**Background**

A consumer brand for outdoor and travel gear wants a compact camera quadcopter with a stabilised camera, sold with its own carrying case. Buyers are walkers and families who take it out of the case, fly at once and film themselves. A contract maker will build 60,000 a year.

**Goals**

- Fly for 16 minutes in a light wind on one charge, and land with a reserve.
- Give full thrust of at least 1.5 times the weight near the end of a charge.
- Aim the camera anywhere from straight down to 15° above the horizon. Over that whole range, keep the picture steady against banks of 25° and yaw of 15° each way.
- Show from the ground, at dusk, which way the craft points.
- Let the owner swap the battery by hand and change a propeller with one tool, with no chance of fitting it to the wrong motor.

**Constraints**

- The case offers 370 × 360 × 90 mm for the craft, ready to fly, with the propellers in any position.
- Mass with battery: 420 g at most.
- The camera stays 8 mm clear of flat ground at every angle.
- A hard landing on one foot, counted as five times the weight, must do no damage.
- Dry weather, 0 to 40 °C. The craft must also stand switched on and streaming for 10 minutes in still air at 35 °C.
- It takes a microSD card (15 × 11 × 1 mm) and a USB-C plug (opening 9 × 3.3 mm).
- The battery must pass the UN 38.3 transport tests.
- Factory cost aim: 110 US dollars with one battery, without the remote control.
- The maker moulds plastics and assembles small electronics. It refuses moulded walls under 0.8 mm, short edges apart, and has no coil winding.

## Design

## What the flight asks for

I design for 350 g. Each rotor then hovers at 0.35 × 9.81 / 4 = 0.86 N. Full thrust of about twice the weight is 1.7 N each. The landing case is 5 × 0.35 × 9.81 = 17 N on one foot.

At an average of 60 W, 16 minutes takes 60 × 0.27 = 16.2 Wh. The pack needs more than that, so that a reserve is left.

## Rotors that fit the case

The case takes the craft ready to fly, so the rotors fill its floor. Ideal hover power per rotor is T^1.5 / √(2ρA), and falls as the diameter grows.

| Choice | Option | Result |
|---|---|---|
| Rotor | **151 mm** | 3.8 W ideal each; 335 × 321 mm overall |
| | 170 mm | 3.4 W, but at 19 mm between discs it is 359 mm long, 0.5 mm from the case at each end |
| | 125 mm | 4.6 W; the average rises to about 71 W, and 16.2 Wh lasts under 14 minutes |
| Arms | **fixed** | two screws each, no play |
| | folding | four locking pivots and flexing wires; the case gains nothing |
| Legs | **on the arms** | feet about 119 mm apart |
| | on the belly | beside the battery's middle only 3 mm of body is left to carry them |
| Pack | **two cells in series, 7.6 V** | about 18 A at full throttle |
| | one voltage step, 3.8 V | about 36 A through plug, fuse and drivers |
| Roll axis | inside the camera housing | one outer arm and a stamped cradle |
| | **behind the camera** | levels at every tilt, but needs a second outer arm |

The cost aim settles the arms. It also spoke for the inner roll axis, which the steady picture rules out. The motors stand 184 mm apart across and 170 mm along, symmetrical about the centre. One arm turned by 180° therefore serves the opposite corner, and two arm shapes do for four corners.

## A frame that carries, shells that cover

A glass-filled nylon frame with a 1.2 mm deck takes the arms, boards, gimbal and fan. The shells are 1.2 mm thick and carry little but the battery, which hangs on the lower one.

Each arm is a trough closed by a cover, and its tang is screwed under the deck. With 17 N on a front foot the tang levers on the deck's edge: 17 × 44 / 21 ≈ 36 N on its inner screw. That screw has 2.4 mm of full thread in the arm, behind its point, at 1.7 mm diameter, so the nylon sees 36 / (π × 1.7 × 2.4) ≈ 2.8 MPa in shear.

The legs hook over the arm's floor and take one screw each. They set the tilt axis 27.7 mm above the ground. The housing's farthest corner is under 16.7 mm from that axis, which leaves 11 mm.

## Motors built round a bought stator

The maker can't wind coils, so the wound stator is bought, as are magnets and bearings; base, bell cap, flux ring and shaft are made. This lets the bell cap carry the propeller's drive holes: on a 3.9 mm radius for one direction and 4.8 mm for the other. Two pegs under each hub enter them, so a propeller seats only on its own motors.

The screw must not hold a propeller that isn't seated. With 1.3 mm pegs and a 4 mm screw it would still take over 2 mm of thread on a wrong motor, and the craft could flip at take-off. So the cap is 2.5 mm thick and the pegs are as long, which leaves 0.55 mm over the windings. The 2.5 mm screw reaches 2.2 mm below its washer, too short for a hub that stands 2.5 mm high. On the right motor 2 mm of full thread hold it: tightened to 0.1 N·m it pulls about 0.1 / (0.2 × 0.0016) ≈ 310 N, and the thread sees 310 / (π × 1.25 × 2) ≈ 39.5 MPa in shear.

Two 2 × 5 × 2.5 mm bearings sit in one bore, 9.6 mm apart between centres. A lip above them takes the thrust.

| Axis | Needed | Available |
|---|---|---|
| Rotor, hover | 8.5 mN·m at 8,100 rpm (estimate) | 13 rated |
| Rotor, 12,000 rpm | 8.5 × (12,000 / 8,100)² = 19 mN·m | 24 peak |
| Pan, banked 25° | 30 g, 10 mm off axis: 1.2 mN·m | 4 rated |
| Tilt | 20 g, 2 mm out of balance: 0.4 mN·m | 4 rated |
| Roll | 5 g, 1 mm out of balance: 0.05 mN·m | 4 rated |

The gimbal masses and offsets are allowances. All axes are direct drive. The three gimbal motors are bought, 12 mm across, each with two bearings and a hollow shaft. Full throttle is for short climbs, since it exceeds the rotor motor's continuous rating.

The flight controller holds the craft's pitch to 10° each way. That gives 0.35 × 9.81 × tan 10° ≈ 0.6 N against the wind; 5 m/s on an estimated 0.01 m² asks for 0.5 × 1.2 × 0.01 × 5² = 0.15 N. With tilt stops at straight down and 20° up, more than 5° nose down would bring the upper end below 15°, and any nose-up pitch would keep the camera short of straight down. The stops therefore lie beyond straight down and 15° up by the 10° of pitch, plus atan(sin 15° × tan 25°) ≈ 7° for bank with yaw: at 107° down and 32° up.

## Keeping rotor vibration out of the picture

The gimbal hangs on four spoked silicone dampers and should float at about 50 Hz. The rotors turn at 8,100 / 60 = 135 Hz in a hover, well above that.

## A battery that is also the belly

Two 2.6 Ah cells hold 7.6 × 2.6 = 19.8 Wh; the flight uses 82 % of it. The case slides up into the body and is held by two pinch latches. The lid leaves 2.7 mm for the cells to swell. A protector, a 25 A fuse and a flame-retardant case serve the transport tests. The card slot and USB socket open into the empty bay, so the skin needs no doors.

## Air without rotor wash

On the ground no rotor moves air. A 20 mm fan draws air in through slots behind the camera and blows it through a finned heat sink, along the drive board and out at the rear flanks. At an estimated 0.3 l/s, the video module's 2 W warms the air by 2 / (0.00036 × 1,005) ≈ 6 K.

## What each piece is made of

| Pieces | Material | Process and what it asks |
|---|---|---|
| Frame, arms, covers, gimbal mount, propellers | PA6-GF30 | moulded; stiff; draft on ribs and bosses |
| Legs; feet | PA6; TPU | moulded; the leg's core draws along its lean |
| Canopy, shells, chin, recess liner, power button, yoke cap, camera housing, pod caps | PC-ABS | moulded; slides only for side openings |
| Battery case | PC-ABS V0 | moulded, welded ultrasonically |
| Lamp rings, bezel, nose ovals, the power button's light ring | PC | moulded |
| Motor base, bell cap, camera mount, lens ring | aluminium 6061-T6 | turned; fits cut in one chucking where they must align |
| Shaft; flux ring; spacer | stainless 420; free-cutting steel; brass | headed and ground; turned; turned |
| Yoke | aluminium A380 | die-cast, motor seat milled |
| Cradle | aluminium 5052-H32 | stamped and bent |
| Heat sink | aluminium 6063-T6 | sawn extrusion |
| Dampers; pads; yoke disc | silicone; foam; PC film | moulded; die-cut; die-cut |
| Boards | FR4 | soldered; connectors and modules bought |

Behind its round nose the propeller's section stays at least 0.9 mm thick up to a 0.8 mm bevel, because of the moulder's wall limit. This blunt edge costs some torque.

## Wires, assembly and repair

Each arm carries three motor wires and two lamp wires, laid in before the cover closes. The front legs hold the antennas. The camera's leads run through the hollow pan shaft, a capped groove in the yoke and the hollow tilt shaft.

Motors, legs and arms are built first. Fan, heat sink and video module go into the frame, then the arms, nose, gimbal, upper boards, upper shell and canopy. The main board goes in from below, then the lower shell, propellers and battery.

A propeller comes off with one screw. Changing an arm is workshop work: the ovals that hide two canopy screws must be lifted, and the wires unsoldered.

## Check against the brief

Two changes called for below aren't in the model that follows yet: the roll axis behind the camera, and the length tolerances that keep a propeller's screw out of a wrong motor's thread. They hold up the release.

| Target | Verdict |
|---|---|
| 16 minutes with reserve | to be tested; 82 % of the pack at 60 W, but at 369 g the average can reach 60 × (369 / 350)^1.5 ≈ 65 W, which takes 89 % |
| Thrust 1.5 × weight, low charge | to be tested; estimate 1.7 at 350 g, 1.6 at 369 g |
| Camera range | met with the craft unbanked: straight down to 15° up at any pitch up to 10°; bank is judged in the next line. Whether the front propellers show at the upper end is to be tested |
| Steady picture | 30° of roll and 20° of pan each way suffice from 15° above to about 15° below the horizon, but at 15° up pan comes within 0.2° of its end, and nose-down pitch takes it past; **missed** below that range, where a 25° bank with 15° of yaw asks for more pan; straight down, roll and pan are parallel and bank stays in the picture |
| Direction at dusk | green lamps in front, red behind; visibility to be tested |
| Battery by hand; propeller with one tool | battery: two pinch latches and no tool, but the force to pinch and pull is still to be measured; propeller: met with one 1.5 mm hex key, and each spare must bring a screw with fresh thread lock |
| Propeller on the right motor only | met as drawn: on a wrong motor the pegs hold the hub 2.5 mm high, and its screw ends 0.3 mm short of the thread; screw, pegs, hub seat and the shaft's head still need length tolerances that keep this gap |
| Case room | met: 335 × 321 × 79 mm in 370 × 360 × 90 mm |
| 420 g | met on estimate: 350 g design mass; the pieces add up nearer 369 g |
| 8 mm under the camera | met as drawn: at least 11 mm; open with the second outer arm |
| Landing on one foot | to be tested |
| 0 to 40 °C; 10 minutes at 35 °C | to be tested |
| Card and USB | met, with the battery out; the card slot is 11.2 × 1.1 mm inside for a card of 11 × 1 mm; the USB socket sits on the main board's front edge and faces the bay through an opening in the frame |
| UN 38.3 | to be tested |
| 110 dollars | not costed; served by fixed arms and two arm shapes; the gimbal's second outer arm will add to it |
| Maker's limits | no coil winding: met, all wound parts are bought; 0.8 mm walls: shells have 1.2 mm and blades 0.9 mm, the other moulded pieces must be measured in the model before tooling |

The extra 19 g would come off both flight time and thrust reserve. The simpler gimbal levels too weakly when the camera looks down: the roll axis must move behind the camera, where pan needs atan(tan 15° / cos 25°) ≈ 16.5° at every tilt. The second outer arm's room, mass and ground clearance, the air left to the slots behind the camera and the roll motor's greater load have to be worked out.

design.py (build123d, millimetres) builds the pieces and their assembly, and ends with product, the parts list, where each made piece names the folder of its shop programs. Its other words: bodies: what moves as one, the first standing still; joins: how the copies of a body hold; joints: a tree, each at 0 in the pose drawn; after: joints that move first; holds_by: the pair that keeps a setting, or hand, or load; flexible: thin and springy; stops: copies that meet at the end of a range; followers: pushed along until they touch; cables: drawn only; order: each copy with the way it comes from, and how far; show: about six seconds of the product at work; comes_out: pulls right out; limbs: a latch, tab or flap that bends as part of its piece; yearly: how many are made in a year; spec: the ratings, loads, sizes and flows of such a product; drives: what moves each axis; tools: tool points with their payload; balances: it walks, flies, swims or balances; tolerances: datums, sizes and fits that matter, by piece. Part 1 of 3:

FILE: design.py
"""Compact camera quadcopter: x to the right, y toward the nose, z up from the floor."""

from functools import cache
from math import atan2, cos, degrees, hypot, radians, sin, tan

from build123d import *


# ---- Layout
MOTOR_X, MOTOR_Y = 92, 85
PARTING = 57  # seam of shells, arms and pods; across the nose and the pods
BELLY, CROWN = 31.5, 69.2
CROWN_RISE = 0.012  # the crown climbs toward the nose
WALL, DRAFT, SHUT_OFF = 1.2, 1, 3
SEAM = 0.1

# ---- Hull, right half from nose to tail: rim (x, y) at the parting, shoulder (x, y, knee z) above, bilge (x, y, knee z) below
HULL = [
    ((0, 95.5), (0, 81.5, 62), (0, 70, 42)),
    ((14, 95), (10, 80, 61), (13, 70, 42)),
    ((26.2, 91), (16.5, 75.5, 60), (24, 68, 41)),
    ((30, 78.5), (21, 72, 64), (28.8, 63, 38)),
    ((31.6, 68), (23, 64, 66), (30, 57, 34.5)),
    ((31.9, 57), (24, 56, 67), (30, 50, 33.5)),
    ((31.9, 44), (24, 44, 67), (29.5, 41, 33)),
    ((31.9, 32), (23.5, 32, 67), (28.5, 32, 34)),
    ((31.9, 27), (23.5, 27, 66.5), (28, 27, 35)),
    ((28.7, 22), (23, 22, 66), (27.5, 22, 33)),
    ((28.5, 15), (22.5, 15, 66), (27.5, 15, 33)),
    ((28.4, 2), (22, 2, 66), (27.5, 2, 33)),
    ((28.2, -10), (21.5, -10, 66), (27.5, -10, 33)),
    ((28.3, -16), (21.5, -16, 66), (27.5, -16, 33)),
    ((31.9, -22), (21, -22, 66), (27.5, -22, 37)),
    ((31.9, -28), (21, -28, 66), (27.5, -28, 38)),
    ((31.9, -43), (20.5, -43, 66), (27.5, -43, 38)),
    ((31.9, -57), (20, -54, 66), (27.5, -57, 37)),
    ((31.9, -63.5), (19.5, -59, 65.5), (27.5, -64, 36)),
    ((28.3, -69.5), (18, -63, 65), (26.5, -69, 34)),
    ((24, -74.8), (15.5, -67, 65), (23, -73.5, 33)),
    ((13, -76.6), (9, -68.5, 65), (12.5, -75.7, 33)),
    ((0, -76.8), (0, -69, 65), (0, -76, 33)),
]
CANOPY_EDGE = [(29.6, 35), (27.4, 29), (26, 21), (23, -9), (18.8, -48), (17.4, -60), (14.5, -66), (8, -67.6), (0, -68)]
CHIN_Y = 33.5  # where the white nose meets the dark lower shell
OVAL_AT, OVAL_TURN, OVAL_LONG, OVAL_WIDE, OVAL_T = (20.9, 83.2), -45, 9.6, 4.4, 1
DOME_Z, DOME_INBOARD, DOME_LONG, DOME_R = 61.2, 1, 6.8, 3.4  # the ovals bulge from the skin
SCOOP, SCOOP_Z = [(31.5, -58.5), (36, -62), (24, -79), (19.5, -75.5)], 58.2  # the hollow at each rear corner, from its crease outward
GROOVE_W, GROOVE_DEEP, GROOVE_TOP, GROOVE_PAIR = 0.5, 0.3, 44, 2  # the battery's seams run on up the flanks, the front one double

# ---- Camera recess
RECESS_HALF, RECESS_ROOF, RECESS_BACK, RECESS_LEAN, RECESS_R = 23.3, 53, 53, 19, 8
COLLAR_W, COLLAR_HIGH = 1.2, 0.6  # the bead round the pan drum
LINER_FRONT = 93  # a flat for the gate

# ---- Arm sections across x: (x, bottom z, top z, widest y0, y1, bottom y0, y1, top y0, y1)
ARM_ROOT = (32, 47.8, 61, 31.3, 62.4, 36.3, 58.2, 36.6, 57.5)
ARM_TIP = (MOTOR_X, 51.9, 60.2, 76.6, 91.6, 78.3, 89.9, 80, 88.4)
POD_R, POD_BOTTOM, POD_TOP = 10.3, 50.2, 63.1
RING_BOTTOM, CAP_BOTTOM, CAP_FLAT_R = 47.5, 44.4, 7.2

# ---- Legs: five-sided sections, at the arm and about the sole's middle
LEG_TOP = 48
LEG_ROOT = [(41, 44.2), (48, 49), (50.5, 58.5), (47.6, 64.8), (41, 61.2)]
LEG_SOLE = [(-1.9, -4.2), (1.3, -2.8), (2.2, 1), (1.1, 4.2), (-1.9, 3.4)]
FOOT_AT = {"front": (59, 90.5), "rear": (59.5, 77.5)}
FOOT_HIGH = 7

# ---- Motor, heights above its seat, which is sunk in the pod
MOTOR_SEAT, BELL_D, BELL_TOP = 58.1, 15.2, 16
MOTOR_PCD, MOTOR_HOLES, WIRE_R, WIRE_D = 10.5, (60, 180, 300), 4.9, 2.4  # three M1.6; the wires leave at 0 degrees
FLANGE, STATOR_Z, STATOR_HIGH, STATOR_D, TUBE_D, TUBE_TOP = 2.2, 4.2, 8, 12, 6, 12.6
TOOTH_W, COIL_IN, COIL_OUT, COIL_W, COIL_END, JOINT_Z = 1.2, 3.75, 5.2, (2.6, 3.6), 0.75, 3.2  # ten turns of 0.32 a tooth, in star: 0.28 ohm between leads
BEARING_BORE, BEARING_D, BEARING_W, BEARING_Z = 2, 5, 2.5, (0, 9.6)  # MR52ZZ
SPACER_D, SPACER_BORE, LIP_D, END_PLAY = 4.9, 4, 4.2, 0.15
RING_Z, RING_BORE, RING_HIGH = 3.4, 13.8, 10.5
BELL_LINES, LINE_W, LINE_DEEP = (5.6, 6.7), 0.4, 0.08  # two fine grooves round the bell
TEETH, POLES, MAGNET_W, MAGNET_IN, MAGNET_Z, MAGNET_HIGH = 9, 12, 2.4, 6.2, 3.7, 9
COMB_Z, COMB_SLOT, CAP_UNDER, CAP_HOLLOW, CAP_BOSS_D, CAP_BOSS = 12.1, 2.5, 13.5, 12.5, 5, 1
VENTS, VENT_D, VENT_R = 6, 2.4, {"CCW": 3.9, "CW": 4.8}  # each hand has its own circle, so that a propeller fits only its own motors
HEAD_D, COLLAR_D, SHAFT_END, CLIP_D, CLIP_W, PRESS = 3, 3.6, -1.4, 1.5, 0.4, 0.03  # groove for DIN 6799 1.5
SHAFT_TAP, SHAFT_DRILL = 4.3, 5
M16, M16_PITCH, M16_CORE, M16_CLEAR = 1.6, 0.35, 1.25, 1.9
LEAD_IN, BELL_CHAMFER, SHOULDER_D, TUBE_PLAY, CLIP_GROOVE, BEARING_SEAT = 0.3, 0.6, 7, 0.03, 0.45, 4.99
CLIP_Z = BEARING_Z[0] - END_PLAY - CLIP_W

# ---- Propeller, heights above the bell
HUB_HIGH, HUB_SPLIT, HUB_SEAT, HUB_VENT, PEG_D = 4.5, 2.6, 3.4, 0.9, 2.25
HUB_NIP, HUB_WASHER = 0.04, (4, 0.3)  # the screw's washer bottoms on the shaft, and only nips the nylon
HUB_SCREW = 2.5  # with its washer; too short to reach the thread when the pegs stand on a wrong motor's bell
HEAD_TOP = BELL_TOP + HUB_SEAT - HUB_NIP
HUB_OUTLINE = [(0, 10.4), (2.7, 8.7), (5.3, 0)]
# blade stations: radius, leading edge x and z, trailing edge x and z, thickness, and the trailing edge's land; about 50 mm of pitch
BLADE = [
    (7, -2.2, 2.7, 2.2, 2.2, 2.4, 0.9),
    (10, -2.9, 2.9, 3, 1.8, 2.2, 0.7),
    (15, -5.1, 3.4, 5.7, 0.3, 1.9, 0.4),
    (21, -7.3, 3.7, 8.2, -0.8, 1.7, 0.3),
    (26, -7.4, 3.7, 8.3, -0.8, 1.6, 0.3),
    (34, -7.2, 3.6, 7.4, 0.1, 1.45, 0.3),
    (47, -6.9, 3.5, 6, 1.2, 1.3, 0.3),
    (60, -6.7, 3.4, 4.5, 1.9, 1.15, 0.3),
    (69, -6.5, 3.3, 3.3, 2.1, 1.05, 0.3),
    (72.5, -6.4, 3.3, 2.5, 2.25, 1, 0.3),
    (74.5, -6.1, 3.3, 1, 2.5, 1, 0.3),
    (75.5, -5, 3.3, -1, 2.85, 0.95, 0.3),
]
CAMBER = 0.16
AEROFOIL = [(0.03, 0.54), (0.12, 0.85), (0.3, 1), (0.55, 0.85), (0.8, 0.42)]  # thickness along the chord, behind a round nose
TAIL_T, TAIL_LONG = 0.9, 0.8  # the section keeps the least wall up to a short bevel that ends in the land

# ---- Gimbal
PAN_Y, TILT_Z, LENS_X = 72.5, 27.7, -5
DRUM_R, DRUM_BOTTOM, DRUM_TOP = 10.4, 46, 54.4
YOKE_IN, YOKE_OUT, YOKE_PLATE, YOKE_DRAFT, YOKE_SHOULDER = 14.4, 19.3, 1.3, 1.5, 12
CAMERA_HALF_W, CAMERA_HALF_H, CAMERA_HALF_L, CAMERA_SIDE = 18.7, 11.6, 11.5, 14
WINDOW_W, WINDOW_H, WINDOW_T, BEAD_R, BEAD_W, BEAD_HIGH = 25, 14.6, 1.1, 10.9, 0.6, 0.2
LENS_RING_D, LENS_RING_SEAT, LENS_RING_BORE, LENS_RING_LIP, LENS_RING_LONG = 11.2, 10.7, 9.7, 0.3, 1.1
CAMERA_WALL, CAMERA_SEAT, CAMERA_SCREWS = 1.2, 1.1, [(4, 8.6), (4, -8.6)]
DRIVE_D, DRIVE_LONG, DRIVE_END, DRIVE_HOLES, DRIVE_BORE, DRIVE_LEAD = 12, 7.5, 2.2, 4, 3, 3.2  # gimbal motor, two M1.6 at each end and its lead in the base
PAN_FACE, TILT_FACE, ROLL_FACE = 55, 15, -7.9  # where the three motors' bases lie
DRUM_WALL, DRUM_FLOOR, DRUM_SEAT, DRUM_SEAT_TOP = 1.3, 46.3, 12.05, 50
YOKE_WEB, YOKE_BORE, YOKE_CAP_D, YOKE_CAP_T = 1.3, 4, 12.8, 1
YOKE_SLOT_HALF, YOKE_SLOT_HIGH, YOKE_SLOT_R = 1.7, 5, 1  # from the bore up, for the tilt motor's lead
PAN_SINK, DISC_D, DISC_T = 3.7, 13, 0.25  # the heads of the pan rotor's screws, and the flush disc under them
DUCT_Z, DUCT_R, DUCT_HALF, DUCT_WALL = 38.3, 10.5, 2.9, 1  # the cap's tail over the leads
CRADLE_T, CRADLE_R, CRADLE_W, CRADLE_END, CRADLE_BORE = 1.2, 1.2, 10.6, 7, 3.6
CRADLE_NOTCH_W, CRADLE_NOTCH_Z, CRADLE_NOTCH_R = 3.4, 2.2, 1  # open to the top edge, for the roll motor's lead
MOUNT_D, MOUNT_BORE, MOUNT_FLOOR, MOUNT_LEDGE, MOUNT_LONG = 14.4, 5, 1.2, 2.8, 3.6
MOUNT_ROOM, MOUNT_SEAT, SENSOR_D = 11.8, 12.7, 12.6
DAMPERS = [(x, PAN_Y + y) for x, y in ((11.8, 7.8), (-11.8, 7.8), (11.8, -7.8), (-11.8, -7.8))]
DAMPER_BORE, DAMPER_HUB, DAMPER_RIM, DAMPER_NECK, DAMPER_D = 3.5, 5.1, 7.4, 9, 10.4
DAMPER_HIGH, DAMPER_LIP, DAMPER_SQUEEZE, SPOKE_W, SPOKE_T = 4, 0.7, 0.3, 1.2, 1
HANGER_FLOOR, HANGER_SLOT = 1.4, (9, 3.4)  # the slot passes the leads

# ---- Screws in plastic: 1.7 thread-forming
SCREW_D, SCREW_SHORT, SCREW_LONG = 1.7, 5, 7
PILOT, CLEAR, BOSS, SINK, SLEEVE, WASHER_T = 1.35, 2, 3.8, 3.8, 6, 0.3

# ---- Arm fittings
ARM_WALL, TANG_WALL = 1.1, 1.6
ARM_TURN = degrees(atan2(MOTOR_Y - (ARM_ROOT[3] + ARM_ROOT[4]) / 2, MOTOR_X - ARM_ROOT[0]))
TANG = [(33, 38.2), (33, 57.2), (25.4, 57.2), (25.4, 48.6), (20.5, 48.6), (14.8, 44.8), (14.8, 38.2)]
TANG_SCREWS, TANG_BOTTOM, WIRE_WELL = [(17.2, 40.6), (27.8, 54.8)], 50.4, (23.5, 43.6)
LEG_FLANGE, LEG_SCREW, LEG_SINK = [(34, 57.7), (34, 48.5), (38, 42.2)], (37.6, 51.4), 49.4
LEG_HOLLOW, PEG_END, LEG_PLAY, COAX_AT = 8.4, 2.6, 0.2, (45.2, 56)
TOE_ENDS, TOE_STEM, TOE_REACH, TOE_T, TOE_LEAN, TOE_SWING = (2, 9), 2.2, 1.4, 1.7, 38, 30  # the leg's hook over the arm's floor
ARM_RIBS = (59, 67, 75)
PILOT_D, CLIP_ROOM, WELL_D = 6.6, 4.8, 16.4  # the ring that centres the cover, and the motor's well
LAMP_Z, LAMP_T, LAMP_D, RING_BORE_R = 49.8, 0.8, 15.4, 8.1

# ---- Frame and boards
DECK_TOP = PARTING + WALL
DECK = [(0, 88.5), (21, 88), (26.5, 82), (29.8, 64), (29.8, 31), (26.3, 23), (26.3, -18), (29.8, -25), (29.8, -58), (24, -62), (0, -62)]
BEAM_T, BEAM_GAP = 1.2, 0.25  # cross beams round the arms' tangs
BELLY_SCREW, TAIL_SCREW = (22.3, 25.5), (25.6, -66)
CROWN_SCREW, CROWN_SEAT = (14, -52.5), 61.5
LINER_SCREW, LINER_SEAT = (20.5, 59.5), 59
CHIN_SCREW, CHIN_SEAT = (21.2, 35.1), 37.6
BOARD_Z, BOARD_T, BOARD_R, SIDE_SOCKET_Y = 61, 1, 2, -53.5
DRIVE_BOARD, DRIVE_SCREWS = (-19.5, 19.5, -37, 21), [(16.3, 17.8), (-16.3, 17.8), (16.3, -33.8), (-16.3, -33.8)]
GIMBAL_BOARD, GIMBAL_SCREWS = (-14.5, 14.5, 24, 57.5), [(-11.5, 27), (11.5, 54.5)]
MAIN_BOARD, MAIN_SCREWS, MAIN_Z = (-21, 21, -70, -38), [(10, -43.5), (-10, -43.5), (16.5, -65.3), (-16.5, -65.3)], 37.2
GROMMET_BORE, GROMMET_NECK, GROMMET_D, GROMMET_LIP, GROMMET_SQUEEZE = 3.6, 5, 6.6, 1.2, 0.1  # the main board floats on four of them
MAIN_SHOULDER, MAIN_SPIGOT = MAIN_Z + BOARD_T + GROMMET_LIP - GROMMET_SQUEEZE, MAIN_Z - GROMMET_LIP + GROMMET_SQUEEZE
BAROMETER_AT, BAROMETER_FOAM = (17, -43.5), (5, 3)
USB_SIZE, USB_OUT = (8.94, 3.2, 7.3), 0.7  # it stands out over the main board's front edge, toward the battery bay
LINK_AT, FAN_SOCKET_Y = [(-2.5, 16), (-6, 29)], 37  # the two sockets of the lead from drive board to gimbal board
GNSS_AT, GNSS_W, FOAM_W, FOAM_R, FOAM_T = (0, -51), 20, 18, 2, 1

# ---- Cooling: in behind the camera, through fan and fins, up through the deck, along the drive board and out at the rear flanks
INLETS, INLET_W, INLET_Z = [3.9 * k for k in range(-2, 3)], 2.2, (36.5, 48.5)
FAN_W, FAN_T, FAN_Y, FAN_Z = 20, 6, 38, 44.5
VIDEO_Y, VIDEO_Z, VIDEO_HALF, VIDEO_ENDS, VIDEO_T, VIDEO_SCREW, VIDEO_PLUGS = 30, 35.8, 17.5, (-6.8, 7.7), 2.6, 10.5, (15.3, 3.3)
FIN_BASE, FIN_HALF, FIN_LONG, FINS, FIN_PITCH, FIN_T, FIN_HIGH, FIN_R = 1.2, 12.5, 13, 7, 2.5, 0.9, 11, 0.4
FIN_SEAT = VIDEO_Z + VIDEO_T + FIN_BASE
OUTLETS, OUTLET_W, OUTLET_Z = [-40 - 3.8 * k for k in range(6)], 1.8, (38.5, 47)

# ---- Belly: battery, latches and power button
BAY_HALF, BAY_FRONT, BAY_BACK, BAY_R, BAY_GAP = 25.5, 21.6, -35.6, 3, 0.25
LABEL, LABEL_DEEP, NAIL_NOTCH = (-15.8, 15.8, -25.4, 13), 0.3, (17.6, 19)
BATTERY_SPLIT, BATTERY_TOP, BATTERY_WALL = 36.4, 56.3, 1.3
CELL_SIZE, CELL_Z = (43, 52, 9.5), BELLY + WALL  # the lid leaves the cells 2.7 to swell, 14 %
TAB_X, TAP_X = 7, 17  # each cell's plus tab lies right of its middle and its minus tab left; the middle tap rises beside them
CELL_PAD, CELL_PAD_T, THERMISTOR_AT = (-18, 18, -31, -21), 4, (6, -16.5)
PLUG_Y, PLUG_SIZE, PLUG_BASE, SOCKET_HIGH, BLADE_LONG, FUNNEL = 7.5, (14, 5), 0.9, 3.3, 3.5, 0.6
PACK_BOARD, PACK_T = (-15, 15, PLUG_Y - 18, PLUG_Y + 5), 0.8
PACK_Z, PACK_ROOM, TAB_SLOT = BATTERY_TOP - PACK_T, 1.6, 1.2
PLUG_BLADES = [(-5, 1.5), (-1.8, 0.8), (0.7, 0.8), (5, 1.5)]  # x and half width
CELL_TABS, THERMISTOR_PADS = [(11.8, PLUG_Y + 1), (12, PLUG_Y - 16), (-11.8, PLUG_Y + 1)], [(5, PLUG_Y - 16.4), (7, PLUG_Y - 16.4)]  # plus, middle and minus
LATCH_Y, LATCH_END, BUTTON_OUT, BUTTON_W, LEDGE_Z, LEDGE_T, HOOK = 1, 37.6, 28.8, 8, 42.6, 1.1, 0.85
LATCH_W, LATCH_WING, LEDGE_X, LATCH_ROOT, LATCH_THIN, LATCH_RELIEF = 22, 42.2, 25.45, 54.4, 0.9, 0.3
GUARD_X, GUARD_HALF, GUARD_TOP = CELL_SIZE[0] / 2 + 0.1, LATCH_W / 2 + 2.8, 54.7  # the wall that stops a latch
BAY_RIBS = [LATCH_Y + y for y in (-13, -5.9, 5.9, 13)]
GUIDE_X, GUIDE_Y, GUIDE_Z, GUIDE_PLAY = 16, (16.7, -30), 46, 0.1  # ribs that lead the pack to its plug
PRESS_PAD, PRESS_PAD_X = (3, 32), 20.5  # two foam strips press the pack onto its hooks with about 6 N
POWER_Y, POWER_W, POWER_L, POWER_RIM, SWITCH_HIGH, SWITCH_TRAVEL, SWITCH_PLAY = -50.3, 14, 10.4, 1.2, 1.5, 0.25, 0.4


# ======== Shapes that several pieces share
def slope(angle):
    return tan(radians(angle))


def both(points):
    """Points of the right side, and their images on the left."""
    return [(side * x, y) for x, y in points for side in (1, -1)]


def round_about(half):
    """A closed outline from its right half."""
    return [*half, *((-x, *rest) for x, *rest in half[::-1] if x)]


def post(x, y, z0, z1, d, draft=DRAFT):
    """A round boss or core pin, d across at z0, that narrows toward z1."""
    high = abs(z1 - z0)
    at = Plane((x, y, z0), x_dir=(1, 0, 0), z_dir=(0, 0, z1 - z0))
    return Solid.make_cone(d / 2, d / 2 - high * slope(draft), high, at) if draft else Solid.make_cylinder(d / 2, high, at)


def block(x0, x1, y0, y1, z0, z1):
    return Solid.make_box(abs(x1 - x0), abs(y1 - y0), abs(z1 - z0), Plane((min(x0, x1), min(y0, y1), min(z0, z1))))


def prism(points, z0, z1, draft=DRAFT, r=0):
    """An outline at z0, with corners of radius r, that narrows toward z1."""
    face = Face(Wire.make_polygon([(x, y, z0) for x, y in points]))
    face = face.fillet_2d(r, face.vertices()) if r else face
    face = face if face.normal_at().Z * (z1 - z0) > 0 else -face
    way = Vector(0, 0, z1 - z0)
    return Solid.extrude_taper(face, way, draft) if draft else Solid.extrude(face, way)


def pad(x0, x1, y0, y1, z0, z1, draft=DRAFT, r=0):
    return prism([(x0, y0), (x1, y0), (x1, y1), (x0, y1)], z0, z1, draft, r)


def grown(points, by):
    """A polygon's outline, moved outward."""
    corners = [Vector(p) for p in points]
    hand = 1 if sum(a.cross(b).Z for a, b in zip(corners, corners[1:] + corners[:1])) > 0 else -1
    out = []
    for k, p in enumerate(corners):
        a, b = (p - corners[k - 1]).normalized(), (corners[(k + 1) % len(corners)] - p).normalized()
        q = p + Vector(a.Y + b.Y, -a.X - b.X) * (hand * by / (1 + a.dot(b)))
        out.append((q.X, q.Y))
    return out


def around(r, angle):
    return r * cos(radians(angle)), r * sin(radians(angle))


def sides(solid):
    """A feature of the right side, and its image on the left."""
    return [solid, solid.mirror(Plane.YZ)]


def pill(w, h, at):
    with BuildSketch(at) as s:
        SlotOverall(w, h)
    return s.sketch.face()


def hull_profile(row, side, count=12):
    """Evenly spaced points of the hull's profile, from the rim to the flat of the crown (side 1) or belly (-1)."""
    (x, y), (bx, by, knee) = row[0], row[1 if side > 0 else 2]
    lean = 0.045 * abs(knee - PARTING) / hypot(x, y / 6)
    a, b = Vector(x, y, PARTING), Vector(x * (1 - lean * 0.6), y * (1 - lean / 6), knee)
    if side > 0:
        top = 8 + 0.76 * (by - 8)
        c, d = Vector(bx, by, CROWN - 0.3 + CROWN_RISE * by), Vector(0.2 * bx, top, CROWN + CROWN_RISE * top)
    else:
        c, d = Vector(bx, by, BELLY + 0.4), Vector(0.72 * bx, -14 + (0.8 if by > -14 else 0.88) * (by + 14), BELLY)
    curve = Edge.make_bezier(a, b, c, d)
    return [(curve @ (k / count), curve % (k / count)) for k in range(count + 1)]


@cache
def hull(side, inset=0.0):
    """The body above (1) or below (-1) the parting, inset from its skin; a room reaches past the parting."""
    profiles = [hull_profile(row, side) for row in HULL]
    profiles += [[tuple(Vector(-v.X, v.Y, v.Z) for v in spot) for spot in profile] for profile in profiles[-2:0:-1]]
    n, levels = len(profiles), []
    flat = Vector(0, -CROWN_RISE, 1).normalized() if side > 0 else Vector(0, 0, -1)
    for level, spots in enumerate(zip(*profiles)):
        net, way = zip(*spots)
        points = []
        for k in range(n):
            smooth = lambda v: (v[k - 1] + v[k] * 4 + v[(k + 1) % n]) / 6
            normal = flat if level == len(profiles[0]) - 1 else smooth(way).cross(net[(k + 1) % n] - net[k - 1]).normalized() * side
            p = smooth(net) - normal * inset
            points.append(p if level else Vector(p.X, p.Y, PARTING - side * 0.2 * bool(inset)))
        levels.append(Wire([Edge.make_spline(points[n // 2:] + points[:n // 2], periodic=True, parameters=list(range(n + 1)))]))
    return Solid.make_loft(levels)


@cache
def canopy_outline(grow=0.0):
    """All that belongs to the canopy, seen from above, as an upright solid."""
    edge = round_about(CANOPY_EDGE)
    points = []
    for k, p in enumerate(edge):
        along = (Vector(edge[min(k + 1, len(edge) - 1)]) - Vector(edge[max(k - 1, 0)])).normalized()
        points.append(Vector(p) + Vector(-along.Y, along.X) * grow)
    x, y = points[0].X, points[0].Y
    with BuildPart() as p:
        with BuildSketch(Plane.XY.offset(PARTING - 3)):
            with BuildLine():
                Spline(*points)
                Polyline((-x, y), (-40, y + 4), (-40, 100), (40, 100), (40, y + 4), (x, y))
            make_face()
        extrude(amount=20, dir=(0, 0, 1))
    return p.part.solid()


@cache
def recess(grow=0.0):
    """The hollow under the nose, open ahead and below."""
    deep, half, roof = 28, RECESS_HALF + grow, RECESS_ROOF + grow
    back = RECESS_BACK - grow * 0.7
    with BuildPart() as p:
        for z, wide, y in ((roof, half, back), (roof - deep, half + deep * slope(2), back - deep * slope(RECESS_LEAN))):
            with BuildSketch(Plane.XY.offset(z)):
                Polygon((-wide, y), (wide, y), (wide, 100), (-wide, 100), align=None)
        loft(ruled=True)
        fillet(p.edges().filter_by(lambda e: e.center().Y < 60 and abs(e.center().X) > 1), RECESS_R + grow)
        fillet(p.faces().sort_by(Axis.Z)[-1].edges().filter_by(lambda e: e.center().Y < 99), 1.5 + grow)
    return p.part.solid()


def arm_beam(side, inset=0.0, start=ARM_ROOT[0]):
    """The front right arm's beam above (1) or below (-1) the parting."""
    wires = []
    for at in (start, MOTOR_X):
        t = (at - ARM_ROOT[0]) / (MOTOR_X - ARM_ROOT[0])
        x, z0, z1, w0, w1, b0, b1, t0, t1 = (a + (b - a) * t for a, b in zip(ARM_ROOT, ARM_TIP))
        y0, y1, z = (t0, t1, z1 - inset) if side > 0 else (b0, b1, z0 + inset)
        wide, narrow = (1.35 * inset, 0.6 * inset) if side > 0 else (1.35 * inset, 0.9 * inset)
        land = [(0.04, PARTING + 0.8)] if side > 0 and not inset else []
        ahead = [(x, w1 - wide, PARTING), *((x, w1 - d, h) for d, h in land), (x, y1 - narrow, z)]
        behind = [(x, w0 + wide, PARTING), *((x, w0 + d, h) for d, h in land), (x, y0 + narrow, z)]
        if not inset:
            ahead, behind = ([(x + abs(h - PARTING) * slope(DRAFT), y, h) for x, y, h in edge] for edge in (ahead, behind))
        wires.append(Wire.make_polygon(ahead + behind[::-1]))
    return Solid.make_loft(wires, ruled=True)


def leg_section(end, z, inset=0.0):
    """Corners of the front right leg, or of the rear one mirrored ahead, at height z."""
    t, (fx, fy) = z / LEG_TOP, FOOT_AT[end]
    corners = [Vector(fx + sx + (rx - fx - sx) * t, fy + sy + (ry - fy - sy) * t, z) for (rx, ry), (sx, sy) in zip(LEG_ROOT, LEG_SOLE)]
    middle, size = sum(corners, Vector()) / len(corners), [max(v) - min(v) for v in zip(*((c.X, c.Y) for c in corners))]
    return [middle + Vector((c - middle).X * (1 - 2.1 * inset / size[0]), (c - middle).Y * (1 - 3.4 * inset / size[1])) for c in corners]


def leg_shank(end, z0, z1, inset=0.0):
    return Solid.make_loft([Wire.make_polygon(leg_section(end, z, inset)) for z in (z0, z1)], ruled=True)


def camber_line(station, s):
    """The point of a blade's mean line at the share s of its chord; the motor's axis is the origin."""
    r, lead_x, lead_z, trail_x, trail_z, *_ = station
    return Vector(lead_x + (trail_x - lead_x) * s, r, lead_z + (trail_z - lead_z) * s + CAMBER * (trail_x - lead_x) * s * (1 - s))


def blade_section(station):
    """One curve round the nose, and the bevels and land of the trailing edge."""
    _, lead_x, _, trail_x, _, thick, land = station
    tail, shoulder = max(TAIL_T, land + 0.4), 1 - TAIL_LONG / (trail_x - lead_x)
    depths = [*((s * shoulder, thick * f + tail * (1 - f) * (s > 0.3)) for s, f in AEROFOIL), (shoulder, tail)]
    spot = lambda s, t: camber_line(station, s) + (0, 0, t / 2)
    points = [*(spot(s, t) for s, t in depths[::-1]), spot(0, 0), *(spot(s, -t) for s, t in depths)]
    steps = [s ** 0.5 for s, _ in depths]
    edge = Wire.make_polygon([points[-1], spot(1, -land), spot(1, land), points[0]], close=False)
    return Wire([Edge.make_spline(points, parameters=[*(-v for v in steps[::-1]), 0, *steps]), *edge.edges()])


@cache
def blade():
    return Solid.make_loft([blade_section(station) for station in BLADE])


def hub_outline(grow=0.0):
    (_, end), (x, y), (wide, _) = HUB_OUTLINE
    half = [(0, end + grow), (x + grow * 0.7, y + grow * 0.7), ((x + wide) / 2 + 0.4 + grow, y / 2), (wide + grow, 0)]
    return Face(Wire([Edge.make_spline([Vector(p) for p in round_about(half + [(u, -v) for u, v in half[-2::-1]])], periodic=True)]))


@cache
def camera_skin(side, inset=0.0):
    """The camera's pill ahead of (1) or behind (-1) the tilt axis; the axis' middle is the origin."""
    w, h, long = 2 * (CAMERA_HALF_W - inset), 2 * (CAMERA_HALF_H - inset), CAMERA_HALF_L - inset
    in_w, in_h, curve = ((2 * CAMERA_HALF_W - WINDOW_W - 1) / 2, (2 * CAMERA_HALF_H - WINDOW_H - 1) / 2, 7) if side > 0 else (4, 4, 4)
    in_w, in_h, curve, lean = in_w - inset * 0.6, in_h - inset * 0.6, curve - inset * 0.6, 0.15
    at = lambda y: Plane((0, side * y, 0), x_dir=(1, 0, 0), z_dir=(0, 1, 0))
    rounds = [pill(w - 2 * lean - 2 * (in_w - lean) * (1 - cos(a)) / 0.83, h - 2 * lean - 2 * (in_h - lean) * (1 - cos(a)) / 0.83, at(long - curve + curve * sin(a) / 0.985)).outer_wire() for a in (radians(k) for k in (0, 20, 40, 60, 80))]
    return Solid.make_loft([pill(w, h, at(0)).outer_wire(), rounds[0]], ruled=True).fuse(Solid.make_loft(rounds)).solid()


def yoke_underside(reach):
    """The room under the top plate and inside the side arm, seen from ahead."""
    under = DRUM_BOTTOM - YOKE_PLATE
    with BuildPart() as p:
        with BuildSketch(Plane.XZ) as front:
            Polygon((-reach, under), (-reach, 0), (YOKE_IN + under * slope(YOKE_DRAFT), 0), (YOKE_IN, under), align=None)
            fillet(front.vertices().sort_by_distance((YOKE_IN, under, 0))[0], 6)
        extrude(amount=reach, both=True)
    return p.part.solid()


@cache
def yoke_skin():
    """Drum, top plate and side arm; the pan axis' foot on the floor is the origin."""
    half, r = DRUM_R + 0.8, 4.3
    with BuildPart() as p:
        with BuildSketch(Plane.XY.offset(TILT_Z)) as plan:
            Circle(half)
            Rectangle(YOKE_OUT, 2 * half, align=(Align.MIN, Align.CENTER))
            fillet(plan.vertices().group_by(Axis.X)[-1], r)
        extrude(amount=DRUM_BOTTOM - TILT_Z, taper=YOKE_DRAFT)
        with BuildSketch(Plane.XY.offset(TILT_Z)) as cheek:
            Polygon((YOKE_IN - 2, 0), (YOKE_OUT, 0), (YOKE_OUT, half), (YOKE_IN - 2, half), align=None)
            fillet(cheek.vertices().group_by(Axis.Y)[-1].sort_by(Axis.X)[-1], r)
        revolve(axis=Axis((0, 0, TILT_Z), (-1, 0, 0)), revolution_arc=180)
        with BuildSketch(Plane.XZ) as front:
            Polygon((-12, 0), (YOKE_OUT + 0.3, 0), (YOKE_OUT + 0.3, DRUM_BOTTOM), (-12, DRUM_BOTTOM), align=None)
            fillet(front.vertices().group_by(Axis.Y)[-1].sort_by(Axis.X)[-1], YOKE_SHOULDER)
        extrude(amount=15, both=True, mode=Mode.INTERSECT)
        add(yoke_underside(15), mode=Mode.SUBTRACT)
        add(post(0, 0, DRUM_BOTTOM - 0.6, DRUM_TOP, 2 * DRUM_R, YOKE_DRAFT))
    return p.part.solid()


# ======== Airframe
def oval(grow=0.0):
    """The right oval of the nose, seen from above, as an upright solid."""
    at = Plane((*OVAL_AT, PARTING + 1), x_dir=around(1, OVAL_TURN), z_dir=(0, 0, 1))
    with BuildPart() as p:
        with BuildSketch(at):
            Ellipse(OVAL_LONG / 2 + grow, OVAL_WIDE / 2 + grow)
        extrude(amount=12)
    return p.part.solid()


def oval_dome():
    """The spheroid whose cap is the right oval's face."""
    at = Plane((*OVAL_AT, DOME_Z), x_dir=around(1, OVAL_TURN), z_dir=(0, 0, 1))
    with BuildPart() as p:
        with BuildSketch(at):
            Ellipse(DOME_LONG, DOME_R)
            split(bisect_by=Plane.XZ)
        revolve(axis=Axis(at.origin, at.x_dir))
    return p.part.solid().translate(-DOME_INBOARD * at.y_dir)


def oval_well():
    """The pocket of the right oval insert, with the well of the screw that it covers."""
    return oval().cut(hull(1, OVAL_T)).fuse(post(*OVAL_AT, CROWN, DECK_TOP + 1.1, SINK + 0.2, 0.7))


def cored(x, y):
    """A pilot hole that reaches up to the wall, so that the skin over its boss doesn't sink."""
    return post(x, y, PARTING - 0.1, CROWN, PILOT, 0).intersect(hull(1, WALL + SEAM)).solid()


@cache
def make_canopy():
    with BuildPart() as p:
        add(hull(1))
        add(canopy_outline(), mode=Mode.INTERSECT)
        add(hull(1, WALL), mode=Mode.SUBTRACT)
        # backing of the ovals and bosses
        add(sides(oval(1.1).intersect(hull(1, WALL / 2)).solid().cut(hull(1, 2 * WALL)).solid()))
        for (x, y), foot, d in ((OVAL_AT, DECK_TOP, SLEEVE), (BELLY_SCREW, DECK_TOP + 1.1, BOSS), (CROWN_SCREW, CROWN_SEAT, BOSS)):
            add(sides(post(x, y, CROWN, foot, d + 0.3).intersect(hull(1, WALL / 2)).solid()))
        add(sides(oval_well().solid()), mode=Mode.SUBTRACT)
        add(sides(post(*OVAL_AT, PARTING, CROWN, CLEAR, 0)), mode=Mode.SUBTRACT)
        add(sides(cored(*BELLY_SCREW)) + sides(cored(*CROWN_SCREW)), mode=Mode.SUBTRACT)
    return p.part


@cache
def make_oval_right():
    with BuildPart() as p:
        add(oval(-SEAM))
        add(oval_dome(), mode=Mode.INTERSECT)
        add(hull(1, OVAL_T), mode=Mode.SUBTRACT)
    return p.part


def make_oval_left():
    with BuildPart() as p:
        add(make_oval_right())
        mirror(about=Plane.YZ, mode=Mode.REPLACE)
    return p.part


def upper_room():
    """The upper shell's inside, which steps down under the ledge."""
    step = canopy_outline(1.6).intersect(block(-30, 30, -80, -12, PARTING + 3, CROWN + 2)).solid().cut(hull(1, 2 * WALL))
    return hull(1, WALL).cut(step).solid()


def canopy_seat():
    """The canopy's opening, with a ledge under its tail."""
    ledge = hull(1, WALL + SEAM).intersect(block(-30, 30, -80, -13, PARTING + 3, CROWN + 2)).solid().cut(canopy_outline(-2))
    return canopy_outline(SEAM).cut(ledge).solid()


def scoop():
    """The right rear corner's hollow, and the wall that backs it."""
    hollow = prism(SCOOP, CROWN, SCOOP_Z, 3).cut(hull(1, WALL / 2)).solid()
    backing = prism(grown(SCOOP, 1.2), CROWN, PARTING, 1).intersect(hull(1, WALL / 2)).solid().cut(hull(1, 1.5 * WALL)).solid()
    return hollow, backing


@cache
def make_upper_shell():
    x, y = BELLY_SCREW
    with BuildPart() as p:
        add(hull(1))
        add([upper_room(), canopy_seat()], mode=Mode.SUBTRACT)
        hollow, backing = scoop()
        add(sides(backing))
        # lugs that the belly screws clamp, and bosses at the tail
        with BuildSketch(Plane.XZ.offset(-y), mode=Mode.PRIVATE) as gusset:
            Polygon((x, DECK_TOP), (33, DECK_TOP), (33, CROWN), (x + 4.9, CROWN), (x + 3.9, DECK_TOP + 1.1), (x, DECK_TOP + 1.1), align=None)
        rib = extrude(gusset.sketch, amount=1, both=True, mode=Mode.PRIVATE) & pad(x - 1, 34, y - 0.85, y + 0.85, CROWN, DECK_TOP - 1, 0.7) & hull(1, WALL / 2)
        add(sides(rib.solid()) + sides(post(x, y, DECK_TOP, DECK_TOP + 1.1, SLEEVE - 1, 0)))
        add(sides(post(*TAIL_SCREW, CROWN, PARTING, BOSS + 0.4).intersect(hull(1, WALL / 2)).solid().cut(block(0, 40, -80, 0, 50, PARTING)).solid()))
        add(sides(post(x, y, PARTING, CROWN - 8, CLEAR, 0)) + sides(post(*TAIL_SCREW, PARTING, PARTING + SCREW_SHORT - 0.6, PILOT, 0)) + sides(hollow), mode=Mode.SUBTRACT)
    return p.part


def nose_part(shift=0.0):
    """All that lies ahead of the seam between chin and lower shell, which leans back for draft."""
    with BuildPart() as p:
        with BuildSketch(Plane.YZ):
            Polygon(*[(CHIN_Y + shift - (z - BELLY) * slope(SHUT_OFF), z) for z in (90, 0)], (130, 0), (130, 90), align=None)
        extrude(amount=70, both=True)
    return p.part.solid()


def arm_notches(end):
    """The notches that the two front (1) or rear (-1) tangs pass."""
    y0, y1 = sorted(end * (y + gap) for y, gap in ((TANG[0][1], -0.5), (TANG[1][1], 0.5)))
    return sides(pad(28, 36, y0, y1, PARTING + 1, TANG_BOTTOM - 0.15, SHUT_OFF))


@cache
def make_chin():
    with BuildPart() as p:
        add(hull(-1))
        add(nose_part(SEAM / 2), mode=Mode.INTERSECT)
        add([hull(-1, WALL), recess(), *arm_notches(1)], mode=Mode.SUBTRACT)
        # bosses, and a sill under the fan
        add(sides(post(*CHIN_SCREW, BELLY + WALL / 2, CHIN_SEAT, BOSS + 0.2).intersect(nose_part(SEAM / 2)).solid()))
        add(pad(-FAN_W / 2, FAN_W / 2, FAN_Y + 2.5, FAN_Y + 3.5, BELLY + WALL / 2, FAN_Z - FAN_W / 2 - 0.3))
        add(sides(post(*CHIN_SCREW, CHIN_SEAT, BELLY + WALL + 0.3, PILOT, 0)), mode=Mode.SUBTRACT)
    return p.part


@cache
def make_liner():
    x, y = OVAL_AT
    with BuildPart() as p:
        add(recess(1.1))
        add(hull(-1, WALL + SEAM), mode=Mode.INTERSECT)
        # bosses; the front pair passes the deck, which rests on their ribs
        add(sides(post(*LINER_SCREW, RECESS_ROOF + 0.5, LINER_SEAT, BOSS + 0.1)) + sides(post(*OVAL_AT, RECESS_ROOF + 0.5, DECK_TOP, BOSS + 0.2)))
        add(sides(pad(x - 0.5, x + 0.5, y - 3.4, y + 3.4, RECESS_ROOF + 0.5, PARTING)))
        add([recess(), block(-30, 30, LINER_FRONT, 100, BELLY, PARTING)], mode=Mode.SUBTRACT)
        add([post(0, PAN_Y, RECESS_ROOF - 1, PARTING, 2 * DRUM_R + 1.8), *sides(post(*LINER_SCREW, LINER_SEAT, RECESS_ROOF + 1.1, PILOT, 0))], mode=Mode.SUBTRACT)
        add(sides(post(x, y, DECK_TOP, RECESS_ROOF + 0.8, PILOT, 0)), mode=Mode.SUBTRACT)
        with BuildSketch(Plane.XZ.offset(-PAN_Y)):
            with Locations((DRUM_R + 0.9 + COLLAR_W / 2, RECESS_ROOF)):
                Ellipse(COLLAR_W / 2 - 0.05, COLLAR_HIGH)
        revolve(axis=Axis((0, PAN_Y, 0), (0, 0, 1)))
        add([block(u - INLET_W / 2, u + INLET_W / 2, FAN_Y, RECESS_BACK + 2, *INLET_Z) for u in INLETS], mode=Mode.SUBTRACT)  # air inlet
    return p.part


def bay(z0, z1, inset=0.0, draft=DRAFT):
    return pad(-BAY_HALF + inset, BAY_HALF - inset, BAY_BACK + inset, BAY_FRONT - inset, z0, z1, draft, BAY_R - inset)


def power_outline(z0, z1, grow=0.0, draft=0):
    w, l = POWER_W / 2 + grow, POWER_L / 2 + grow
    return pad(-w, w, POWER_Y - l, POWER_Y + l, z0, z1, draft, 2.4 + grow)


def tail_scallop(grow=0.0, top=PARTING - WALL):
    """The right tail screw's recess, open toward the corner."""
    with BuildPart() as p:
        with BuildSketch(Plane((*TAIL_SCREW, top), x_dir=around(1, -38), z_dir=(0, 0, -1))):
            SlotCenterPoint((4, 0), (0, 0), SINK + 2 * grow)
        extrude(amount=top - BELLY + 2, taper=-0.7)
    return p.part.solid()


def lower_shell_openings():
    """Battery bay, latch notches, power button and screw wells, all open from below."""
    notch = pad(BAY_HALF - 1, 31, LATCH_Y - BUTTON_W / 2 - 1, LATCH_Y + BUTTON_W / 2 + 1, BELLY - 1, LEDGE_Z, SHUT_OFF)
    return [bay(BELLY - 1, BATTERY_SPLIT + 1, -0.05, 0.6), power_outline(BELLY - 1, BELLY + 2, 0.1), *sides(notch), *sides(tail_scallop()),
            *sides(post(*BELLY_SCREW, BELLY - 1, PARTING - WALL, SINK + 0.3, 0.6))]


def air_outlets():
    """Six slots in each flank, under the rear arms."""
    with BuildPart() as p:
        with BuildSketch(Plane.YZ.offset(BAY_HALF + 1)):
            with Locations(*((y, sum(OUTLET_Z) / 2) for y in OUTLETS)):
                SlotOverall(OUTLET_Z[1] - OUTLET_Z[0], OUTLET_W, rotation=90)
        extrude(amount=8)
        mirror(about=Plane.YZ)
    return list(p.part.solids())


def seam_groove(y):
    """A groove from the battery bay round the right bilge; its floor follows the skin."""
    skin = max(hull(-1).faces(), key=lambda face: face.area)
    start, centre = BAY_HALF - (BAY_R if y < BAY_FRONT else 0.6), Vector(BAY_HALF - 6, y, GROOVE_TOP)
    rays = [Axis((start, y, GROOVE_TOP), (0, 0, -1)), *(Axis(centre, (cos(radians(a)), 0, -sin(radians(a)))) for a in (58, 52, 46, 38, 28, 15, 0))]
    hits = [max(skin.find_intersection_points(ray), key=lambda hit: hit[0].X) for ray in rays]
    floor = [Vector(p.X, y, p.Z) - Vector(n.X, 0, n.Z).normalized() * GROOVE_DEEP for p, n in hits if p.X > start - 0.01]
    with BuildPart() as p:
        with BuildSketch(Plane.XZ.offset(-y)):
            with BuildLine():
                Spline(*((v.X, v.Z) for v in floor))
                Polyline((floor[-1].X, floor[-1].Z), (35, floor[-1].Z), (35, BELLY - 1), (floor[0].X, BELLY - 1), (floor[0].X, floor[0].Z))
            make_face()
        extrude(amount=GROOVE_W / 2, both=True)
    return p.part.solid()


@cache
def make_lower_shell():
    skin = hull(-1, WALL / 2)
    below = block(-40, 40, -80, 40, 0, PARTING)
    with BuildPart() as p:
        add(hull(-1))
        add([nose_part(-SEAM / 2), hull(-1, WALL), *arm_notches(-1)], mode=Mode.SUBTRACT)
        add(air_outlets(), mode=Mode.SUBTRACT)
        # screw posts, latch ledges and ribs beside the battery
        inside = [post(*BELLY_SCREW, BELLY, PARTING, SLEEVE + 0.3, 0.6),
                  block(LEDGE_X, 31, LATCH_Y - BUTTON_W / 2 - 0.3, LATCH_Y + BUTTON_W / 2 + 0.3, LEDGE_Z - 0.5, LEDGE_Z + LEDGE_T),
                  *(pad(BAY_HALF + 0.2, 31, y - 0.65, y + 0.65, BELLY, PARTING, 0.6) for y in BAY_RIBS)]
        inside.append(prism(grown([Vector(TAIL_SCREW) + Vector(around(r, a - 38)) for r, a in ((2.3, 100), (2.3, 140), (2.3, 180), (2.3, 220), (2.3, 260), (9, -15), (9, 15))], 1.3), BELLY, PARTING, 0.7))
        for feature in inside:
            add(sides(feature.intersect(skin).solid().intersect(below).solid()))
        add(lower_shell_openings(), mode=Mode.SUBTRACT)
        add([post(x, y, PARTING - 3, PARTING + 1, CLEAR, 0) for x, y in both([BELLY_SCREW, TAIL_SCREW])], mode=Mode.SUBTRACT)
        add([groove for y in (BAY_BACK + GROOVE_W, BAY_FRONT - GROOVE_W, BAY_FRONT - GROOVE_W + GROOVE_PAIR) for groove in sides(seam_groove(y))], mode=Mode.SUBTRACT)
    return p.part


def frame_hats():
    """Rooms under the frame's turrets: for the heads of the canopy's screws and the liner's bosses."""
    return [*sides(post(*CROWN_SCREW, PARTING - 1, CROWN_SEAT - WALL, SINK + 0.2)), *sides(post(*LINER_SCREW, PARTING - 1, LINER_SEAT, BOSS + 0.25))]


def frame_wells():
    """Wells of the posts that reach down to the chin, the heat sink and the main board."""
    return [*sides(post(*CHIN_SCREW, DECK_TOP + 1, CHIN_SEAT + WALL, SINK + 0.05, 0.5)), *sides(post(VIDEO_SCREW, VIDEO_Y, DECK_TOP + 1, FIN_SEAT + 4, 2.2, 0.6)),
            *(post(x, y, DECK_TOP + 1, MAIN_SHOULDER + WALL, 3.6, 0.6) for x, y in MAIN_SCREWS)]


def frame_beams(end):
    """The beam between the front (1) or rear (-1) tangs, and its returns along them."""
    (outer, y), inner = TANG[3], TANG[-1][0] - BEAM_GAP
    outer, y = outer - BEAM_GAP, y + BEAM_GAP
    rib = lambda x0, x1, y0, y1: pad(x0, x1, *sorted((end * y0, end * y1)), PARTING, TANG_BOTTOM, 0.6)
    return [rib(-outer + 0.3, outer - 0.3, y, y + BEAM_T), *sides(rib(outer - BEAM_T, outer, y + 0.3, y + 7)), *sides(rib(inner - BEAM_T, inner, TANG[0][1] - 1.3, y + 0.5))]


def fan_housing():
    """The beam behind the front tangs, opened for the air, and the cheeks between which the fan slides up to a rib."""
    face, half, top = TANG[0][1] - BEAM_GAP, FAN_W / 2, FAN_Z + FAN_W / 2
    beam = lambda x0, x1, z: pad(x0, x1, face - WALL - 0.1, face, PARTING, z, 0.6)
    cheek = pad(half + 0.05, half + 1.45, face - 0.6, RECESS_BACK - 2.5, PARTING, top - FAN_W - 0.9, 0.6).cut(recess(1.4), block(0, 20, 30, FAN_Y + 0.1, BELLY, FIN_SEAT)).solid()
    lip = pad(half - 1, half + 0.7, FAN_Y + FAN_T + 0.05, FAN_Y + FAN_T + 1.25, PARTING, FAN_Z, 0.6)
    return [beam(-half, half, top - 1.5), *sides(beam(half - 1, half + 2.6, FIN_SEAT)), *sides(beam(half, 29.5, TANG_BOTTOM - 1.4)), *sides(cheek), *sides(lip),
            pad(-half - 0.7, half + 0.7, FAN_Y + 2.4, FAN_Y + 3.6, PARTING, top, 0.6), pad(-half - 1, half + 1, face - WALL, face - 0.1, DECK_TOP, BOARD_Z - 0.6)]


def bay_guides():
    """Two ribs on each side of the pack, parallel to its draft, with a lead-in."""
    inset = BAY_GAP + (PARTING - BATTERY_SPLIT) * slope(0.6) - GUIDE_PLAY
    ribs = [pad(GUIDE_X - 0.6, GUIDE_X + 0.6, y0, y1, PARTING, GUIDE_Z, 0.6) for y0, y1 in ((BAY_FRONT - inset, BAY_FRONT + 1), (BAY_BACK - 1, BAY_BACK + inset))]
    ribs += [pad(BAY_HALF - inset, BAY_HALF - inset + 1.35, y - 1.5, y + 1.5, PARTING, GUIDE_Z, 0.6) for y in GUIDE_Y]
    return [half for rib in ribs for half in sides(rib.cut(bay(GUIDE_Z - 0.1, GUIDE_Z + 2, -0.2, 15)).solid())]

@cache
def make_frame():
    """The chassis."""
    corners = [(s * x, t * y) for s in (1, -1) for t in (1, -1) for x, y in TANG_SCREWS]
    wells = [(s * WIRE_WELL[0], t * WIRE_WELL[1]) for s in (1, -1) for t in (1, -1)]
    with BuildPart() as p:
        with BuildSketch(Plane.XY.offset(PARTING)) as deck:
            add(Face(Wire.make_polygon([v for v in round_about(DECK)[::-1] if v[0]])))
            fillet(deck.vertices(), 2)
            for x, y in MAIN_SCREWS[2:]:
                SlotCenterPoint((x, y + 2), (x, y), SLEEVE + 0.6)
            with Locations((0, PAN_Y)):
                Circle(9.8, mode=Mode.SUBTRACT)
            with Locations(*wells):
                RectangleRounded(6, 6.4, 2, mode=Mode.SUBTRACT)
            with Locations((0, sum(PACK_BOARD[2:]) / 2)):
                RectangleRounded(PACK_BOARD[1] - PACK_BOARD[0] + 4, PACK_BOARD[3] - PACK_BOARD[2] + 2 * TAB_SLOT + 3.6, 2, mode=Mode.SUBTRACT)
            with Locations((0, VIDEO_Y)):
                RectangleRounded(FINS * FIN_PITCH - 1.6, FIN_LONG - 0.4, 1.5, mode=Mode.SUBTRACT)
            with Locations(*both([(VIDEO_PLUGS[0], VIDEO_Y)])):
                RectangleRounded(3.2, 10, 1.2, mode=Mode.SUBTRACT)
            with Locations((0, BAY_BACK - 3.3)):
                RectangleRounded(22, 3, 1, mode=Mode.SUBTRACT)
            with Locations(*both([(8, -24)])):
                RectangleRounded(12, 14, 2, mode=Mode.SUBTRACT)
            with Locations(*corners, *both([BELLY_SCREW])):
                Circle(CLEAR / 2, mode=Mode.SUBTRACT)
            with Locations(*both([OVAL_AT])):
                Circle(BOSS / 2 + 0.25, mode=Mode.SUBTRACT)
        extrude(amount=WALL)
        # end walls of the battery bay, with gates for a finger to the card (front) and a plug to the USB socket (rear)
        add(sides(pad(8, 18, BAY_FRONT + 0.1, BAY_FRONT + 1.5, PARTING, BELLY + 2.5, 0.6)) + [pad(-9, 9, BAY_FRONT + 0.1, BAY_FRONT + 1.5, PARTING, 43, 0.6)])
        add(sides(pad(13.5, 25, BAY_BACK - 1.5, BAY_BACK - 0.1, PARTING, BELLY + 6, 0.6)))
        add(pad(-14.5, 14.5, BAY_BACK - 1.4, BAY_BACK - 0.2, PARTING, 49.5, 0.6))
        # cross beams, which carry the arms' bending from side to side
        add(frame_beams(1) + frame_beams(-1))
        add(fan_housing() + bay_guides())
        # ribs along the deck
        add(sides(pad(24, 25.1, -34, 20, DECK_TOP, DECK_TOP + 1.6)))
        # posts, turrets and bosses
        add([post(x, y, DECK_TOP, BOARD_Z, BOSS + 0.1) for x, y in DRIVE_SCREWS + GIMBAL_SCREWS])
        add([post(-x, y, DECK_TOP, BOARD_Z, 1.6) for x, y in GIMBAL_SCREWS])
        add([post(x, y, DECK_TOP, DECK_TOP + DAMPER_HIGH, BOSS - 0.1, 0.7) for x, y in DAMPERS])
        add(sides(post(*CROWN_SCREW, DECK_TOP, CROWN_SEAT, SLEEVE + 0.1)) + sides(post(*LINER_SCREW, DECK_TOP, LINER_SEAT + WALL, SLEEVE + 0.2)))
        add(sides(post(*CHIN_SCREW, PARTING, CHIN_SEAT, SLEEVE - 0.35, 0.5)) + sides(post(VIDEO_SCREW, VIDEO_Y, PARTING, FIN_SEAT, BOSS + 0.4, 0.6)))
        add([post(x, y, *ends, d, 0.6) for x, y in MAIN_SCREWS for *ends, d in ((PARTING, MAIN_SHOULDER, SLEEVE), (MAIN_SHOULDER, MAIN_SPIGOT, GROMMET_BORE))])
        x, y = MAIN_SCREWS[0]
        add(sides(pad(x + 1, TANG[-1][0] - BEAM_GAP - 0.6, y - 2.4, y + 2.4, PARTING, TANG_BOTTOM, 0.6)))
        add(frame_hats() + frame_wells(), mode=Mode.SUBTRACT)
        add([post(x, y, BELLY, CROWN, CLEAR, 0) for x, y in both([CROWN_SCREW, LINER_SCREW, CHIN_SCREW])], mode=Mode.SUBTRACT)
        add([post(x, y, RECESS_ROOF, CROWN, PILOT, 0) for x, y in DRIVE_SCREWS + GIMBAL_SCREWS + DAMPERS], mode=Mode.SUBTRACT)
        add([post(x, y, BELLY, PARTING, PILOT, 0) for x, y in MAIN_SCREWS + both([(VIDEO_SCREW, VIDEO_Y)])], mode=Mode.SUBTRACT)
    return p.part


def button_hole():
    return power_outline(BELLY + 3, BELLY - 1, -POWER_RIM + 0.05, DRAFT)


def make_light_ring():
    with BuildPart() as p:
        add(power_outline(BELLY + WALL, BELLY - 0.1, 0, DRAFT))
        add(power_outline(BELLY + WALL, BELLY + WALL + 1, 1.2))  # flange
        add(button_hole(), mode=Mode.SUBTRACT)
    return p.part


def make_power_button():
    seat = BELLY + WALL + 1
    with BuildPart() as p:
        add(power_outline(seat, BELLY, -POWER_RIM - 0.15, DRAFT))
        add(power_outline(seat, seat + 1, -0.2))  # flange, hollow and stem
        add(power_outline(seat + 1.1, BELLY + 1.1, -POWER_RIM - 1.2, DRAFT), mode=Mode.SUBTRACT)
        add(post(0, POWER_Y, BELLY + 1, MAIN_Z - SWITCH_HIGH - SWITCH_PLAY, 1.8))
    return p.part


# ======== Battery
def make_belly_panel():
    half, y = NAIL_NOTCH
    with BuildPart() as p:
        add(bay(BATTERY_SPLIT, BELLY - 1, BAY_GAP, 0.6))
        add(hull(-1), mode=Mode.INTERSECT)
        add(bay(BATTERY_SPLIT + 0.1, BELLY, BAY_GAP + BATTERY_WALL, 0.6).intersect(hull(-1, WALL)).solid(), mode=Mode.SUBTRACT)
        add([pad(*LABEL, BELLY - 0.1, BELLY + LABEL_DEEP, 30, 2.5), pad(-half, half, y, BAY_FRONT + 3, BELLY - 0.1, BELLY + LABEL_DEEP, 70)], mode=Mode.SUBTRACT)
        # tabs that centre the cover for welding, and a wall with two returns between each latch and the cells
        x, y = BAY_HALF - BAY_GAP - BATTERY_WALL - 0.05, BAY_BACK + 8
        inside = [pad(x - 1.1, x + 0.6, y - 3, y + 3, BELLY, BATTERY_SPLIT + 1.4).cut(block(x, x + 1, y - 4, y + 4, BATTERY_SPLIT - 0.2, BATTERY_TOP)),
                  pad(GUARD_X, GUARD_X + BATTERY_WALL, LATCH_Y - GUARD_HALF, LATCH_Y + GUARD_HALF, BELLY, GUARD_TOP, 0.5)]
        for side in (1, -1):
            ends = sorted(LATCH_Y + side * v for v in (GUARD_HALF - BATTERY_WALL, GUARD_HALF))
            inside += [pad(GUARD_X, x, *ends, BELLY, GUARD_TOP, 0.5), pad(GUARD_X, x + 0.6, *ends, BELLY, BATTERY_SPLIT - 0.2, 0.5)]
        add(sides(inside[0].intersect(hull(-1, WALL / 2)).solid()) + sides(inside[1].fuse(*inside[2:]).intersect(hull(-1, WALL / 2)).solid()))
    return p.part


def pack_outline(z0, z1, across, along, draft=DRAFT):
    """The protection board's outline, grown across and along the craft."""
    x0, x1, y0, y1 = PACK_BOARD
    return pad(x0 - across, x1 + across, y0 - along, y1 + along, z0, z1, draft, BOARD_R + min(across, 0.1))


def tab_slots():
    """The cells' tabs come up ahead of the protection board, the middle tap and the thermistor's leads behind it."""
    _, _, rear, front = PACK_BOARD
    (plus, _), (middle, _), _ = CELL_TABS
    return [*sides(block(plus - 2.3, plus + 1.4, front, front + TAB_SLOT, PACK_Z - 2, BATTERY_TOP)), block(THERMISTOR_PADS[0][0] - 1, middle + 1, rear - TAB_SLOT, rear, PACK_Z - 2, BATTERY_TOP)]
